Our roller-blind fitters need one hand tool for metal ball chain. Today they snip it with side cutters, prise a bead open with a knife and squash it shut with ordinary pliers. The flattened bead then jumps on the chain wheel. I'd like spring-loaded pliers that cut the chain between two beads, open an end bead, and close it again over the other end. The chain is No. 10: hollow 4.5 mm beads at 6 mm pitch, with links about 1 mm thick. A closed bead has to come out within 0.1 mm of 4.5 mm. It would help if the pliers could also pinch small soft-metal cord sleeves, up to 3.5 mm across.

They get used one-handed up a ladder, with the chain in the other hand, so they must open by themselves to at least 40 degrees. Shut, they go in a trouser pocket: no more than 180 mm long and 65 mm wide, and under 225 g. A squeeze of 150 N should do every job, and a 200 N squeeze mustn't bend anything. They live in damp bathrooms and wet vans, so no rust, and they mustn't slip in a wet hand. I want 20,000 cuts from the edges, and they should survive a 1.5 m fall onto concrete.

Plan on 20,000 a year. We need to make them for about €9 each, with the tooling spread over three years. How you make them and who supplies what is up to you.

---

**Three jobs for one squeeze**

I take the hand's force at 95 mm behind the pivot. A 150 N squeeze gives 150 × 95 = 14,250 N mm to share out along the jaw, and the 200 N case gives 19,000 N mm.

Cutting needs the most force. A 1 mm link has an area of 0.79 mm², so wire of 600 MPa parts at about 470 N in plain tension, and pinching it through may take more. The cutter therefore goes next to the pivot. A chain can lie from 14.9 to 20 mm out, where 150 N at the hand gives 960 to 710 N. At the closing cup's place, 31 mm out, it would have only 460 N.

The sleeve notch follows at 25.4 mm, the cup at 31 mm and the bead opener at 38.5 mm, near the tip, where an end bead is easy to present.

**One pivot, with the jaws in one plane**

A compound linkage would multiply the force further, but it adds pivots and links that a €9 tool can't easily carry. A single pivot is enough, with 42.7 mm of jaw and about 121 mm of handle, 163 mm in all.

Two flat levers laid side by side would be simplest, but their jaws would need cranking to meet. I half-lap them instead. Each has a 19 mm round boss of half the 10 mm head thickness, so edges and cups face each other directly.

**Cutting between beads 1.5 mm apart**

The beads leave 6 − 4.5 = 1.5 mm between them. A knife with a 0.2 mm land meets an anvil with a 0.6 mm land, both with bevels of 60° included. The knife stays on the anvil with up to 0.2 mm of sideways error. The room beside the edges is 2.3 mm deep, just over a bead's radius.

On the point lever's boss side this room starts at 12.6 mm from the pivot, against 10.6 mm on the other side, so the boss carries the root of the knife.

**Closing a bead without flattening it**

Each jaw has half a 4.5 mm sphere. The two halves shut to 4.45 mm from floor to floor, which presses the seam together. The cutting edges meet first and end the stroke, with the jaw lands still 0.2 mm apart, so a harder squeeze does not keep flattening the bead.

The links lie in 1.3 mm grooves. Neighbouring beads leave 7.5 mm between them, less than the 10 mm head, so half-round mouths cut the jaw to 6.1 mm there.

For sleeves, a 1.4 mm tooth enters a 4 mm round notch.

**Opening a bead at its seam**

The end bead sits in a 90° countersink in the thin tip, with its link let in through a 1.5 mm slot and the next bead behind the fork. The fork is about 2.4 mm thick at the seat, which leaves that next bead about 0.3 mm of room.

A cone on the other jaw enters the seam. It stands only 2.3 mm high, so that the cutting edges meet and end the stroke when its tip is about 1.7 mm inside the shell. The cone is then about 1.6 mm wide at the seam, so the link can pass. A cone 4 mm longer would be as deep at 6° short of shut, since 38.5 × sin 6° = 4 mm, and a full squeeze would take the bead off its link. A pressed-in pin would have only about 3 mm of jaw to hold it, so the cone is cut from the lever itself.

**Levers: stainless steel and one forging die**

Tool steel would take a harder edge, but it rusts wherever it is ground. Stainless 420 can be hardened to about 52 HRC and suits wet vans better.

Cutting the levers from plate would waste much of it, since the tang curves up to 22 mm off the centreline. At 40,000 levers a year, drop forging pays. The forging has 6° of draft and 1 mm of stock on each face of the head.

Cost decides that both levers come from the same die. The blank's jaw is deep enough for the point lever's tooth and cone, and the seat lever has that metal milled off. That extra milling replaces a second die. After milling and drilling, the levers are hardened and their fits and edges ground.

**A flush rivet that turns in one lever only**

A screw can work loose as the levers swing. I use a cold-headed rivet of 304, ductile enough for its 6 mm tail to be spun out to 9 mm. The point lever is clamped between the rivet's shoulder and this tail. The seat lever turns on an oiled 8.95 mm journal in a 9 mm bore, with nominal axial play of 0.04 + 0.025 = 0.065 mm.

Cutting nearest the pivot with 200 N puts 200 + 1,275 = 1,475 N on the joint. That is 1,475 / (8.95 × 3.9) = 42 MPa on the journal, and 52 MPa of shear in the 6 mm tail.

**A spring that needs no fixing**

A torsion spring round the pivot would take thickness from the 5 mm laps. A compression spring sits instead in two blind pockets, 7.8 mm deep, in the shanks.

It is coiled from hard-drawn 302 wire, a near twin of 304, 0.65 mm thick: 5.8 mm outside, 18 active coils, 35.5 mm free, about 0.63 N/mm. Open, at 29.9 mm, it gives 3.6 N. Shut, at about 16 mm, it gives about 12 N and 700 MPa, and stays about 3 mm clear of its 13 mm solid length. The levers stop at 48°, where each jaw's shoulder meets the other's shank, with the spring still compressed.

**Grips for a wet palm**

A dipped sleeve is cheapest, but the tang is only 6.4 to 9 mm thick under the hand, and a thin skin would leave the palm on a narrow bar. I mould a 17 mm thick PVC core round the tang, then soft TPU pads over it. TPU fuses to PVC, and the rubber also runs through holes in the core, so the pads are locked on. Cross ridges standing up to 1 mm above the core and a sunk thumb rest resist slipping.

One core shape, turned over, serves both handles, so there is one mould for cores and one for pads.

**Order of assembly**

1. Lay the hardened, ground levers together with oil on the laps.
2. Insert the rivet and spin its tail.
3. Grind the pivot flush and stone the cutter. This comes before the grips, which stand up to 3.7 mm above the steel faces and would be in the wheel's way.
4. Mould the cores, then the pads.
5. Compress the spring and let it into its pockets.
6. Cut, open and close a sample chain.

**Check against the brief**

- Length 180 mm: met, 163 mm shut.
- Width 65 mm: met while held shut, 56 mm over the ridges. Staying shut is missed: the model has no catch, so the pocket has to hold them against the spring. If it gives way, the cone and knife lie bare against a thigh or a reaching hand. Before release, the levers need a catch that the gripping hand can free; its form, its cost and its share of the 47 g to spare have to be worked out.
- Mass 225 g: met. About 17.5 cm³ of steel × 7.8 + 32 cm³ of grip × 1.3 = 178 g, within the design mass of 200 g.
- Bead within 0.1 mm: to be tested. The cups give 4.45 by 4.5 mm, but the shell's springback is unknown.
- Opening to 40°: to be tested. The stop is at 48°, but the spring gives only 3.6 N × 13.7 mm = 49 N mm there, which friction and a lever's own weight could use up. If they do, the spring needs more preload.
- Every job at 150 N: to be tested. The force ratio is 6.4 to 4.75 where a chain can lie, 4.7 at the cutter's outer end and 3.06 at the cup.
- 200 N without bending: to be tested. I estimate 800 MPa in the sharp corner of the point lever's lap and 670 MPa in one prong of the fork, against a yield near 1,400 MPa. The corner is the first place to inspect.
- Sleeves to 3.5 mm: to be tested. The notch takes 4 mm.
- 20,000 cuts: to be tested. 52 HRC is the price of stainless steel; harder trade cutters reach 57 or more. If the edges dull too soon, the levers need a harder stainless grade.
- Rust, wet grip and the 1.5 m fall: to be tested. The cone and fork are the exposed places.
- €9: not costed. Piece prices, and the tooling spread over 60,000 pliers, have to be added up before release. The shared forging die, shared grip moulds, integral cone, rivet and unfixed spring all serve it.

One more trial and one open question remain. A trial on chain must show that the seam, once it has sprung back, still lets the link through. Fully open, the handles are about 125 mm apart at 95 mm behind the pivot, a long reach for one hand. It can hold them at 15°, where a bead still passes the sleeve tooth and they are 2 × (95 × sin 7.5° + 26 × cos 7.5°) = 76 mm apart. Whether it can also close them from the 48° stop isn't shown: fitters have to try it, and if they can't, the handles must be drawn closer together or the buyer asked for less than 40°.

design.py (build123d, millimetres) builds the pieces and their assembly, and ends with product, the parts list, where each made piece names the folder of its shop programs. Its other words: bodies: what moves as one, the first standing still; joins: how the copies of a body hold; joints: a tree, each at 0 in the pose drawn; stops: copies that meet at the end of a range; springs: their two ends; order: each copy with the way it comes from, and how far; show: about six seconds of the product at work; set: formed after fitting; in_place: wound, tied or threaded where it sits; yearly: how many are made in a year; spec: the ratings, loads, sizes and flows of such a product; tolerances: datums, sizes and fits that matter, by piece.

FILE: design.py
"""Ball chain joining pliers: two forged levers on a flush rivet, a return spring and two-shot grips."""

from functools import cache
from math import cos, radians, sin, tan

from build123d import *


heading, opening = 44, 48

# Joint. A lever has its pivot at the origin, its jaw along +X on the +Y side, and its boss above z = 0.
head_t, boss_r, corner_r = 10, 9.5, 1.1
boss_gap, lap_gap = 0.2, 0.04
shoulder_angle, shoulder_r = 61, 11.3  # jaw and shank meet here as the open stop, with no gap
shank_gap = 0.4
rivet_head_d = 10.8
seat_eye, point_eye = (9, rivet_head_d), (6, 8.6)  # each lever's bore and the rivet's head on that side
rivet_play, rivet_land = 0.05, 0.2

# Jaws
tip_x, land_end = 42.7, 34
land_gap, edge_runout = 0.1, 1  # the lands stand back, so that the cutting edges meet first and end the stroke
back_mid = (22, 8.1)
back_bevel = [Vector(7, 9.8), Vector(31, 5.4), Vector(tip_x, 2)]
nose_x, tip_t = 33.5, 8
seat_nose = (2, 2.6, 3.8, (35, 5), (32, 6.3))  # y of its face at the root and at the tip, y of its back at the tip, the neck of its back
point_nose = (1.8, 1.8, 3.8)
cutter_from, cutter_to, cutter_depth, cutter_r = 10.6, 22.3, 2.3, 1
heel_x, heel_r = cutter_from + cutter_r, 1.5
knife_root = 12.6  # the point lever's boss runs on to here beside the knife and carries it
edge_z, edge_angle = 2, 60
knife_land, anvil_land = 0.2, 0.6  # the knife stays on the anvil whatever the joint's play
bead_x, bead_d = 31, 4.5  # No. 10 ball chain
cup_squeeze = 0.05  # the cups have the bead's size and shut this much on it, so that its seam butts
link_d, mouth_z = 1.3, 5.3  # the bead's links lie in grooves, its neighbours in the mouths
crimp_x, crimp_d = 25.4, 4  # for crimp sleeves; a tooth on the other jaw enters it
tooth_foot, tooth_top, tooth_h, tip_r = 2.3, 1.7, 1.4, 0.5
point_x, point_d, point_h, point_tip = 38.5, 2.1, 2.3, 0.3  # the cutting edges meet when its tip is 1.7 inside the end bead
pit_floor, pit_d = Vector(34, 5.6), 0.8  # the small pit in the back of the point jaw
seat_d, seat_hole, slot_w = 4.4, 2.5, 1.5
guide_from, guide_to = Vector(tip_x, 3.4), Vector(point_x, 4.1)  # root of the V along the slot

# Handles are drawn along +X with +Y outward, and turned behind the pivot.
behind = Rot(0, 0, 180)

# Forging and tang
stock, draft, forge_r = 1, 6, 1.2
blank_r, blank_corner = 11.4, 2.2
blank_jaw = [(12, blank_r), (27, 9), (44.4, 5.3), (44.4, -2.8)]
shank_rows = [(2, 5.1, 12, 12), (20, 5.1, 12, 12), (24, 8, 9, 9.2)]  # x, y, width, thickness
tang_rows = [shank_rows[-1], (36, 11.5, 8, 9), (48, 15.2, 7, 8.4), (60, 18.8, 6, 7.2), (72, 21.3, 5.2, 6.4),
             (84, 21.9, 5, 6.6), (97, 19.9, 5.4, 7.6), (112, 16, 6.5, 8.6)]
tang_end = (114.5, 15.8, 3.5, 3)

# Spring
spring_d, spring_wire = 5.8, 0.65
spring_coils, spring_free = 18, 35.5
pocket_x, pocket_d, pocket_mouth, pocket_depth, pocket_lean, pocket_shift = 16, 7, 8.6, 7.8, 15, 0.6
drill_cone = tan(radians(90 - 118 / 2))  # slope of a drill's point

# Grips
grip_t, grip_crest, grip_crown, square_to = 17, 4, 0.4, 21
grip_step = 10  # rows of inner and outer y, from x = 0
grip_rows = [(0.8, 13.8), (0.8, 15), (0.9, 16.4), (2.4, 18.4), (5.4, 20.9), (8.9, 23.2), (12.6, 25.5), (15.4, 27.1),
             (16.6, 27.5), (16, 26.8), (13.5, 25.3), (10.6, 23.8), (7.6, 21.8), (4.6, 19.8)]
grip_front, grip_end = ((13.5, 0.8), (2.5, 14), 0.6, 0.8), ((122, 21.5), (113.5, 9.5), 2, 1.8)  # from, to, crown, edge radius
pad_proud, pad_corner, ridge_lead, ridge_step, ridge_sweep = 0.2, 1.2, 1.6, 0.7, 5
pad_seat = 1.3
thumb_dip = {10: 0.9, 20: 0.9, 30: 0.6}  # x: how far the pad sinks behind the core's collar
ridges = [(42.5, 47, 1), (46, 51.5, 0.6), (68.5, 70, 1), (86, 87.7, 1), (102.5, 110, 0.7)]  # from x, to x, height
thumb_edge = [(20, 19), (21.5, 14.8), (24.5, 11.6), (27.7, 9), (31.3, 8), (37.5, 9.3), (40.3, 10.7), (41.8, 12.6)]
outer_edge = [thumb_edge[-1], (51, 16.1), (60, 19.3), (69, 21.7), (77, 23), (85, 22.9), (92, 21.8), (103.5, 18.8)]
heel_edge = [outer_edge[-1], (106, 19.6), (107.5, 22.5), (108.5, 28)]
inner_edge = [(51, 12.7), (57, 15.1), (64, 17.6), (70.5, 19.2), (77, 20), (83.5, 20), (90, 19.3), (100, 16.8)]
key_xs, key_z, key_d = (68, 82), 5.2, 2  # the rubber runs through the core from pad to pad
# The mould's pins hold the tang from both sides; the rubber fills their holes and is anchored there
prop_xs, prop_d = (57, 75, 92), 2.5
stays, stay_d = [(28, 13.5), (50, 19.3), (102, 21.6)], 2


def polar(r, angle):
    return Vector(r * cos(radians(angle)), r * sin(radians(angle)))


def near(shape, *spots):
    return [shape.vertices().sort_by_distance(spot)[0] for spot in spots]


def tang_section(x, y, width, thick):
    lean = thick / 2 * sin(radians(draft))
    with BuildSketch(Plane.YZ.offset(x)) as section:
        with Locations((y, 0)):
            Polygon((width / 2, 0), (width / 2 - lean, thick / 2), (lean - width / 2, thick / 2), (-width / 2, 0),
                    (lean - width / 2, -thick / 2), (width / 2 - lean, -thick / 2), align=None)
        fillet([v for v in section.vertices() if abs(v.Y) > 1], forge_r)
    return section.face().moved(Plane.YZ.offset(x).location)


@cache
def forging():
    """The drop forging that both levers are cut from."""
    with BuildPart() as tang:
        loft([tang_section(*row) for row in shank_rows], ruled=True)
        loft([tang_section(*row) for row in tang_rows])
        loft([tang_section(*row) for row in (tang_rows[-1], tang_end)])
    with BuildPart() as part:
        with BuildSketch() as blank:
            with BuildLine():
                boss = CenterArc((0, 0), blank_r, 90, 255)
                Polyline(boss @ 0, *blank_jaw, boss @ 1)
            make_face()
            fillet(near(blank, *blank_jaw, boss @ 1), blank_corner)
        extrude(amount=head_t / 2 + stock, taper=draft)
        fillet(part.edges().group_by(Axis.Z)[-1], forge_r)
        mirror(about=Plane.XY)
        add(behind * tang.part)
    return part.part


@cache
def outlines(nose, tooth):
    """The machined outline of a lever's boss half and of its lap half. The tang lies clear inside it."""
    root, tip, back, *neck = nose
    shoulder, stop = polar(shoulder_r, shoulder_angle), -shoulder_angle - opening
    edge = [(0, 0), (edge_end, 0), (edge_end + edge_runout, land_gap)]
    crimper = [(crimp_x - tooth_foot / 2, land_gap), (crimp_x - tooth_top / 2, -tooth_h), (crimp_x + tooth_top / 2, -tooth_h), (crimp_x + tooth_foot / 2, land_gap)] if tooth else []
    with BuildSketch() as arms:
        with BuildLine():
            jaw = Polyline(shoulder, *edge, *crimper, (land_end, land_gap), (land_end, root), (point_x + seat_d / 2, root), (tip_x, tip), (tip_x, back), *neck)
            ThreePointArc(jaw @ 1, back_mid, shoulder)
        make_face()
        fillet(near(arms, (land_end, root), *crimper[::3], *neck), corner_r)
        fillet(near(arms, (tip_x, back), *crimper[1:3]), tip_r)
        Polygon((-1, -shank_gap), (-120, -shank_gap), (-120, -40), polar(40, stop), polar(2, stop), align=None)
    corners = [polar(boss_r, angle) for angle in (0, shoulder_angle, 180, stop)]
    with BuildSketch() as boss_half:
        add(arms.sketch)
        Circle(boss_r)
        fillet(near(boss_half, *corners), corner_r)
    with BuildSketch() as lap_half:
        add(arms.sketch)
        Circle(boss_r + boss_gap, mode=Mode.SUBTRACT)
        fillet(near(lap_half, *corners[1:]), corner_r)
    return boss_half.sketch, lap_half.sketch


pocket_way = polar(1, -90 - pocket_lean)
pocket_floor = Vector(-pocket_x, -shank_gap) + pocket_way * pocket_depth
edge_end = cutter_to - cutter_r - edge_runout
bevel_slope = tan(radians(edge_angle / 2))
nose_slope = (head_t - tip_t) / 2 / (tip_x - nose_x)


def machined(nose, tooth):
    """The forging cut to its thickness, outline and lap."""
    boss_half, lap_half = outlines(nose, tooth)
    with BuildPart() as part:
        extrude(boss_half.moved(Pos(0, 0, lap_gap / 2)), head_t / 2 - lap_gap / 2, dir=(0, 0, 1))
        extrude(lap_half.moved(Pos(0, 0, lap_gap / 2)), head_t / 2 + lap_gap / 2, dir=(0, 0, -1))
        add(forging(), mode=Mode.INTERSECT)
    return part.part


def cutter_relief(land, start):
    """The room above the cutting edge: it leaves a bevel and clears the beads."""
    with BuildPart() as part:
        with BuildSketch(Plane.YZ.offset(start)):
            Polygon(*[(y, land / 2 + y * bevel_slope) for y in (-2, cutter_depth)], (cutter_depth, head_t), (-2, head_t), align=None)
        extrude(amount=cutter_to - start)
        fillet([e for e in part.edges() if e.center().Y > -1 and e.center().Z < head_t - 1], cutter_r)
    return part.part


def heel_relief():
    """The room behind the cutting edge for the other lever's boss. Its foot is round, as the jaw's load enters the boss there"""
    with BuildPart() as part:
        with BuildSketch(Plane.XY.offset(lap_gap / 2)):
            with Locations((heel_x, cutter_depth)):
                RectangleRounded(6, 6, heel_r, align=Align.MAX)
        extrude(amount=-head_t)
        fillet(part.edges().group_by(Axis.Z)[-1], cutter_r)
    return part.part


def eye_sizes(eye):
    """Radius of the bore, radius of its countersink, and the height at which they meet."""
    bore_r, sink_r = eye[0] / 2, eye[1] / 2 + rivet_land
    return bore_r, sink_r, head_t / 2 - (sink_r - bore_r)


def drilled(floor, way, d, depth):
    """A blind hole that ends in the drill's point."""
    with BuildPart() as part:
        with BuildSketch(Plane(floor, x_dir=way)):
            Polygon((-depth, 0), (d / 2 * drill_cone, 0), (0, d / 2), (-depth, d / 2), align=None)
        revolve(axis=Axis(floor, way))
    return part.part


def lever(nose, tooth, edge, land, root, eye):
    """What both levers share; edge is the height of the cutting edge, land its width, and root where its relief starts on the boss side."""
    with BuildPart() as part:
        add(machined(nose, tooth))
        with Locations((0, 0, head_t / 2)):
            CounterSinkHole(*eye_sizes(eye)[:2], counter_sink_angle=90)
        # Tapered nose
        with BuildSketch(Plane.XZ):
            Polygon((nose_x, head_t / 2), (tip_x + 1, tip_t / 2 - nose_slope), (tip_x + 1, head_t), align=None)
            mirror(about=Plane.XZ)
        extrude(amount=head_t, both=True, mode=Mode.SUBTRACT)
        # Long chamfers on the back
        for start, end in zip(back_bevel, back_bevel[1:]):
            way = (end - start).normalized()
            with BuildSketch(Plane(start - way * 2, x_dir=(-way.Y, way.X), z_dir=way)):
                Polygon((-1, head_t / 2 + 1), (3, head_t / 2 - 3), (3, head_t / 2 + 1), align=None)
                mirror(about=Plane.XZ)
            extrude(amount=(end - start).length + 4, mode=Mode.SUBTRACT)
        # Cutting edge
        add(heel_relief(), mode=Mode.SUBTRACT)
        for room in (cutter_relief(land, root), cutter_relief(land, cutter_from).mirror(Plane.XY)):
            add(Pos(0, 0, edge) * room, mode=Mode.SUBTRACT)
        # Closing cup, link groove and mouths
        with Locations((bead_x, 0)):
            Hole(link_d / 2)
        with Locations((bead_x, -cup_squeeze / 2), (bead_x, 0, mouth_z), (bead_x, 0, -mouth_z)):
            Sphere(bead_d / 2, rotation=(0, 0, -90), mode=Mode.SUBTRACT)
        # Spring pocket with a chamfered mouth
        add(drilled(pocket_floor, pocket_way, pocket_d, pocket_depth + 2), mode=Mode.SUBTRACT)
        with Locations(Plane.XZ.offset(shank_gap) * Pos(-pocket_x, 0)):
            Cone(pocket_mouth / 2, 0, pocket_mouth / 2, align=(Align.CENTER, Align.CENTER, Align.MIN), mode=Mode.SUBTRACT)
    return part.part


def make_seat_lever():
    with BuildPart() as part:
        add(lever(seat_nose, False, edge_z, anvil_land, cutter_from, seat_eye))
        with Locations((crimp_x, 0)):
            Hole(crimp_d / 2)
        # The end bead slides along a V into its seat, its link in the slot and the next bead behind the fork
        with Locations(Plane.XZ.offset(-seat_nose[0]) * Pos(point_x, 0)):
            CounterSinkHole(seat_hole / 2, seat_d / 2, depth=5, counter_sink_angle=90)
        with Locations((point_x, 0)):
            Box(tip_x - point_x + 1, head_t, slot_w, align=(Align.MIN, Align.MIN, Align.CENTER), mode=Mode.SUBTRACT)
        with BuildSketch(Plane.YZ.offset(guide_to.X)):
            Polygon((guide_to.Y, 0), (guide_to.Y - 3, 3), (guide_to.Y - 3, -3), align=None)
        extrude(amount=(guide_from - guide_to).length, dir=guide_from - guide_to, mode=Mode.SUBTRACT)
    return part.part


def make_point_lever():
    """The cone that spreads a bead's seam is cut from the forging."""
    with BuildPart() as part:
        add(lever(point_nose, True, -edge_z, knife_land, knife_root, point_eye))
        with Locations(Plane.XZ.offset(-point_nose[0]) * Pos(point_x, 0)):
            Cone(point_d / 2, point_tip / 2, point_h, align=(Align.CENTER, Align.CENTER, Align.MIN))
        fillet(part.faces().filter_by(GeomType.CONE).sort_by(Axis.X)[-1].edges().sort_by(Axis.Y)[-1], cutter_r)
        add(drilled(pit_floor, (0, -1, 0), pit_d, 1), mode=Mode.SUBTRACT)
    return part.part


def turned(profile):
    with BuildPart() as part:
        with BuildSketch(Plane.XZ):
            Polygon(*profile, align=None)
        revolve(axis=Axis.Z)
    return part.part


journal_r = (seat_eye[0] - rivet_play) / 2
rivet_head = [(journal_r, -lap_gap / 2), (journal_r, eye_sizes(seat_eye)[2]), (rivet_head_d / 2, head_t / 2 - rivet_land + rivet_play / 2),
              (rivet_head_d / 2, head_t / 2), (0, head_t / 2)]


def make_rivet():
    """As set: the point lever is clamped between the shoulder and the spun tail, so the seat lever stays free on the oiled journal."""
    tail_r, sink_r, sink_z = eye_sizes(point_eye)
    return turned([(0, -head_t / 2), (sink_r, -head_t / 2), (tail_r, -sink_z), (tail_r, -lap_gap / 2), *rivet_head])


spring_sink = ((pocket_d - spring_d) / 2 + pocket_shift) * drill_cone
spring_seat = (pocket_floor + pocket_way * spring_sink + polar(pocket_shift, 180 - pocket_lean)).rotate(Axis.Z, opening / 2)
spring_length = -2 * spring_seat.Y - spring_d * sin(radians(opening / 2 - pocket_lean))


def make_spring():
    """A compression spring with an end in each pocket. It bows as they swing, and is drawn straight"""
    with BuildPart() as part:
        with BuildSketch():
            Circle(spring_d / 2)
            Circle(spring_d / 2 - spring_wire, mode=Mode.SUBTRACT)
        extrude(amount=spring_length)
    return part.part


def grip_point(x, angle, grow, bulge):
    """The grip is flat toward the other grip, domed toward the palm, and squarer at the front."""
    row = min(max(round(x / grip_step), 1), len(grip_rows) - 2)
    t = x / grip_step - row
    inner, outer = (b + t * (c - a) / 2 + t * t * (a - 2 * b + c) / 2 for a, b, c in zip(*grip_rows[row - 1:row + 2]))
    crest, front = inner + grip_crest, 1 / (1 + (x / square_to) ** 6)
    out, up = sin(radians(angle)), cos(radians(angle))
    if out > 0:
        fullness, reach = 2 + 2.5 * front + 0.4 * (x / 110) ** 4 + bulge / 3, outer - crest + bulge
    else:
        fullness, reach = 4.5 + 3 * front, grip_crest - grip_crown * up ** 2
    r = (abs(out) ** fullness + abs(up) ** fullness) ** (-1 / fullness)
    return x, crest + (reach + grow) * r * out, (grip_t / 2 + grow) * r * up


def grip_section(x, grow, bulge=0, sweep=0):
    """The outline at x; sweep bends it back from the palm side into an arc."""
    points = [grip_point(x + sweep * (1 - max(sin(radians(angle)), 0)) ** 1.2, angle, grow, bulge) for angle in range(60, 420, 15)]
    return Wire([Edge.make_spline(points, periodic=True, parameters=list(range(25)))])


@cache
def grip_body(grow):
    """The core's skin (grow 0), or the face or the seat of the pads, which dip at the thumb."""
    return Solid.make_loft([grip_section(x, grow, -thumb_dip.get(x, 0) if grow else 0) for x in range(0, len(grip_rows) * grip_step, grip_step)])


@cache
def grip_skin():
    with BuildPart() as part:
        add(grip_body(0))
        for a, b, crown, radius in (grip_front, grip_end):
            with BuildSketch(Plane(a, x_dir=(a[1] - b[1], b[0] - a[0]), z_dir=Vector(b) - Vector(a))):
                with BuildLine():
                    arc = ThreePointArc((-crown, -10), (0, 0), (-crown, 10))
                    Polyline(arc @ 1, (25, 10), (25, -10), arc @ 0)
                make_face()
            extrude(amount=30, both=True, mode=Mode.SUBTRACT)
            fillet(part.faces().filter_by(GeomType.CYLINDER).sort_by_distance(a)[0].edges(), radius)
    return part.part


@cache
def pad_zones():
    """The outlines of the outer and the inner pad, drawn through the grip."""
    with BuildPart() as part:
        with BuildSketch() as zones:
            with BuildLine():
                for edge in (thumb_edge, outer_edge, heel_edge):
                    Spline(*edge)
                Polyline(heel_edge[-1], (heel_edge[-1][0], 35), (thumb_edge[0][0], 35), thumb_edge[0])
            make_face()
            with BuildLine():
                Spline(*inner_edge)
                Polyline(inner_edge[0], (inner_edge[0][0], 5), (inner_edge[-1][0], 5), inner_edge[-1])
            make_face()
            fillet(near(zones, inner_edge[0], inner_edge[-1], outer_edge[0], outer_edge[-1]), pad_corner)
        extrude(amount=grip_t, both=True)
    return part.part


@cache
def keys():
    """The passages that tie the inner pad to the outer one."""
    with BuildPart() as part:
        with BuildSketch(Plane.XZ):
            with Locations([(x, z) for x in key_xs for z in (-key_z, key_z)]):
                Circle(key_d / 2)
        extrude(amount=-30)
    return part.part


@cache
def props():
    """The pins that bear on the tang's inner flank."""
    with BuildPart() as part:
        for x in prop_xs:
            with BuildSketch(Plane.XZ):
                with Locations((x, 0)):
                    Circle(prop_d / 2)
            extrude(amount=-grip_point(x, 0, 0, 0)[1] - 1)
    return part.part


@cache
def stay_pins():
    """The pins that bear on the tang's outer flank. They cross the core, so the rubber closes a ring round its wall."""
    with BuildPart() as part:
        with BuildSketch():
            with Locations(stays):
                Circle(stay_d / 2)
        extrude(amount=grip_t / 2, taper=-1, both=True)
    return part.part


@cache
def core_shape():
    """The core with its recesses, as the mould's halves form it."""
    return grip_skin() - (pad_zones() - grip_body(-pad_seat))


@cache
def pad_shape():
    """All that lies under the pads' faces."""
    with BuildPart() as part:
        add(grip_body(pad_proud))
        for start, end, height in ridges:
            rows = (start - ridge_lead, 0), (start, height), (end, height, ridge_sweep), (end + ridge_step, 0, ridge_sweep), (end + ridge_sweep + 2, -2)
            add(Solid.make_loft([grip_section(x, 0, *shape) for x, *shape in rows], ruled=True))
        add(pad_zones(), mode=Mode.INTERSECT)
    return part.part


def make_grip_core():
    with BuildPart() as part:
        add(core_shape())
        add([keys(), props(), stay_pins()], mode=Mode.SUBTRACT)
        add(behind * machined(seat_nose, False), mode=Mode.SUBTRACT)
    return part.part


def make_grip_pads():
    with BuildPart() as part:
        add(pad_shape())
        add(grip_body(-pad_seat), mode=Mode.SUBTRACT)
        add([pins & grip_body(-pad_seat / 2) for pins in (keys(), props(), stay_pins())])
        add(behind * machined(seat_nose, False), mode=Mode.SUBTRACT)
    return part.part


middle = Location((0, 0, grip_t / 2 + pad_proud), heading)
upper = middle * Rot(0, 0, opening / 2)
lower = middle * Rot(0, 0, -opening / 2) * Rot(180, 0, 0)
spring_place = middle * Pos(spring_seat.X, -spring_length / 2) * Rot(-90, 0, 0)

if __name__ == "__main__":
    core, pads = make_grip_core(), make_grip_pads()
    assembly = Compound(children=[
        lower * make_point_lever(),  # Point lever-1
        upper * make_seat_lever(),  # Seat lever-1
        middle * make_rivet(),  # Rivet-1
        spring_place * make_spring(),  # Return spring-1
        *[side * behind * core for side in (lower, upper)],  # Grip core
        *[side * behind * pads for side in (lower, upper)],  # Grip pads
    ])

product = {
    "name": "Ball chain joining pliers",
    "yearly": 20000,
    "pieces": {
        "Point lever": {"folder": "point_lever", "material": "stainless steel 420", "finish": "stainless steel"},
        "Seat lever": {"folder": "seat_lever", "material": "stainless steel 420", "finish": "stainless steel"},
        "Rivet": {"folder": "rivet", "material": "stainless steel 304", "finish": "stainless steel", "set": True},
        "Return spring": {"folder": "spring", "material": "stainless steel 304", "finish": "stainless steel"},
        "Grip core": {"folder": "grip_core", "material": "PVC", "finish": "#9c1424 plastic"},  # translucent red
        "Grip pads": {"folder": "grip_pads", "material": "TPU", "finish": "#62626c plastic"},  # a soft grade, which fuses to PVC
    },
    "bodies": {"point half": ["Point lever-1", "Rivet-1", "Grip core-1", "Grip pads-1"],
               "seat half": ["Seat lever-1", "Grip core-2", "Grip pads-2"]},
    "joins": [["Rivet-1", "Point lever-1", "stake"],
              ["Grip core-1", "Point lever-1", "overmould"], ["Grip pads-1", "Grip core-1", "overmould"],
              ["Grip core-2", "Seat lever-1", "overmould"], ["Grip pads-2", "Grip core-2", "overmould"]],
    "joints": [{"name": "squeeze", "type": "hinge", "on": "point half", "moves": "seat half", "at": middle.position, "axis": [0, 0, -1], "range": [0, opening]}],
    "stops": [{"joint": "squeeze", "at": at, "between": ["Seat lever-1", "Point lever-1"]} for at in (0, opening)],
    "springs": [{"copy": "Return spring-1", "from": ["seat half", spring_place.position],
                 "to": ["point half", (spring_place * Pos(0, 0, spring_length)).position]}],
    "order": [
        {"put": ["Point lever-1"]},
        {"put": ["Seat lever-1"], "from": [0, 0, 1], "travel": 25},  # with oil on the laps
        {"put": ["Rivet-1"], "from": [0, 0, 1], "travel": 20},  # the bare pair is then ground flush, and its cutter is stoned and tried
        *[{"put": [f"Grip core-{k}"], "from": [0, 0, 1], "travel": 20} for k in (1, 2)],  # injected round the tangs of the finished pair
        *[{"put": [f"Grip pads-{k}"], "in_place": "poured"} for k in (1, 2)],  # injected over the cores in a second mould
        {"put": ["Return spring-1"], "from": polar(1, heading + 180), "travel": 30},  # squeezed short and sprung into its pockets
    ],
    "tolerances": {"Rivet": {"features": [{"at": [journal_r, 0, head_t / 4], "size": "h7"}]},
                   **{name: {"datums": [[boss_r - 2, 0, lap_gap / 2], [bore / 2, 0, head_t / 4], [land_end - 0.4, land_gap, 0]],
                             "features": [{"at": [bore / 2, 0, head_t / 4], "size": "H7"}]}
                      for name, (bore, _) in (("Seat lever", seat_eye), ("Point lever", point_eye))}},
    "spec": {"grams": 200, "use": "hand-held tool", "drop_mm": 1500, "loads": [{"joint": "squeeze", "newtons": 200}]},
    "show": [{"move": {"squeeze": at}, "seconds": seconds} for at, seconds in ((opening, 1.5), (0, 1), (opening - 6, 1), (opening - 20, 0.6), (opening, 0.9), (0, 1))],
}
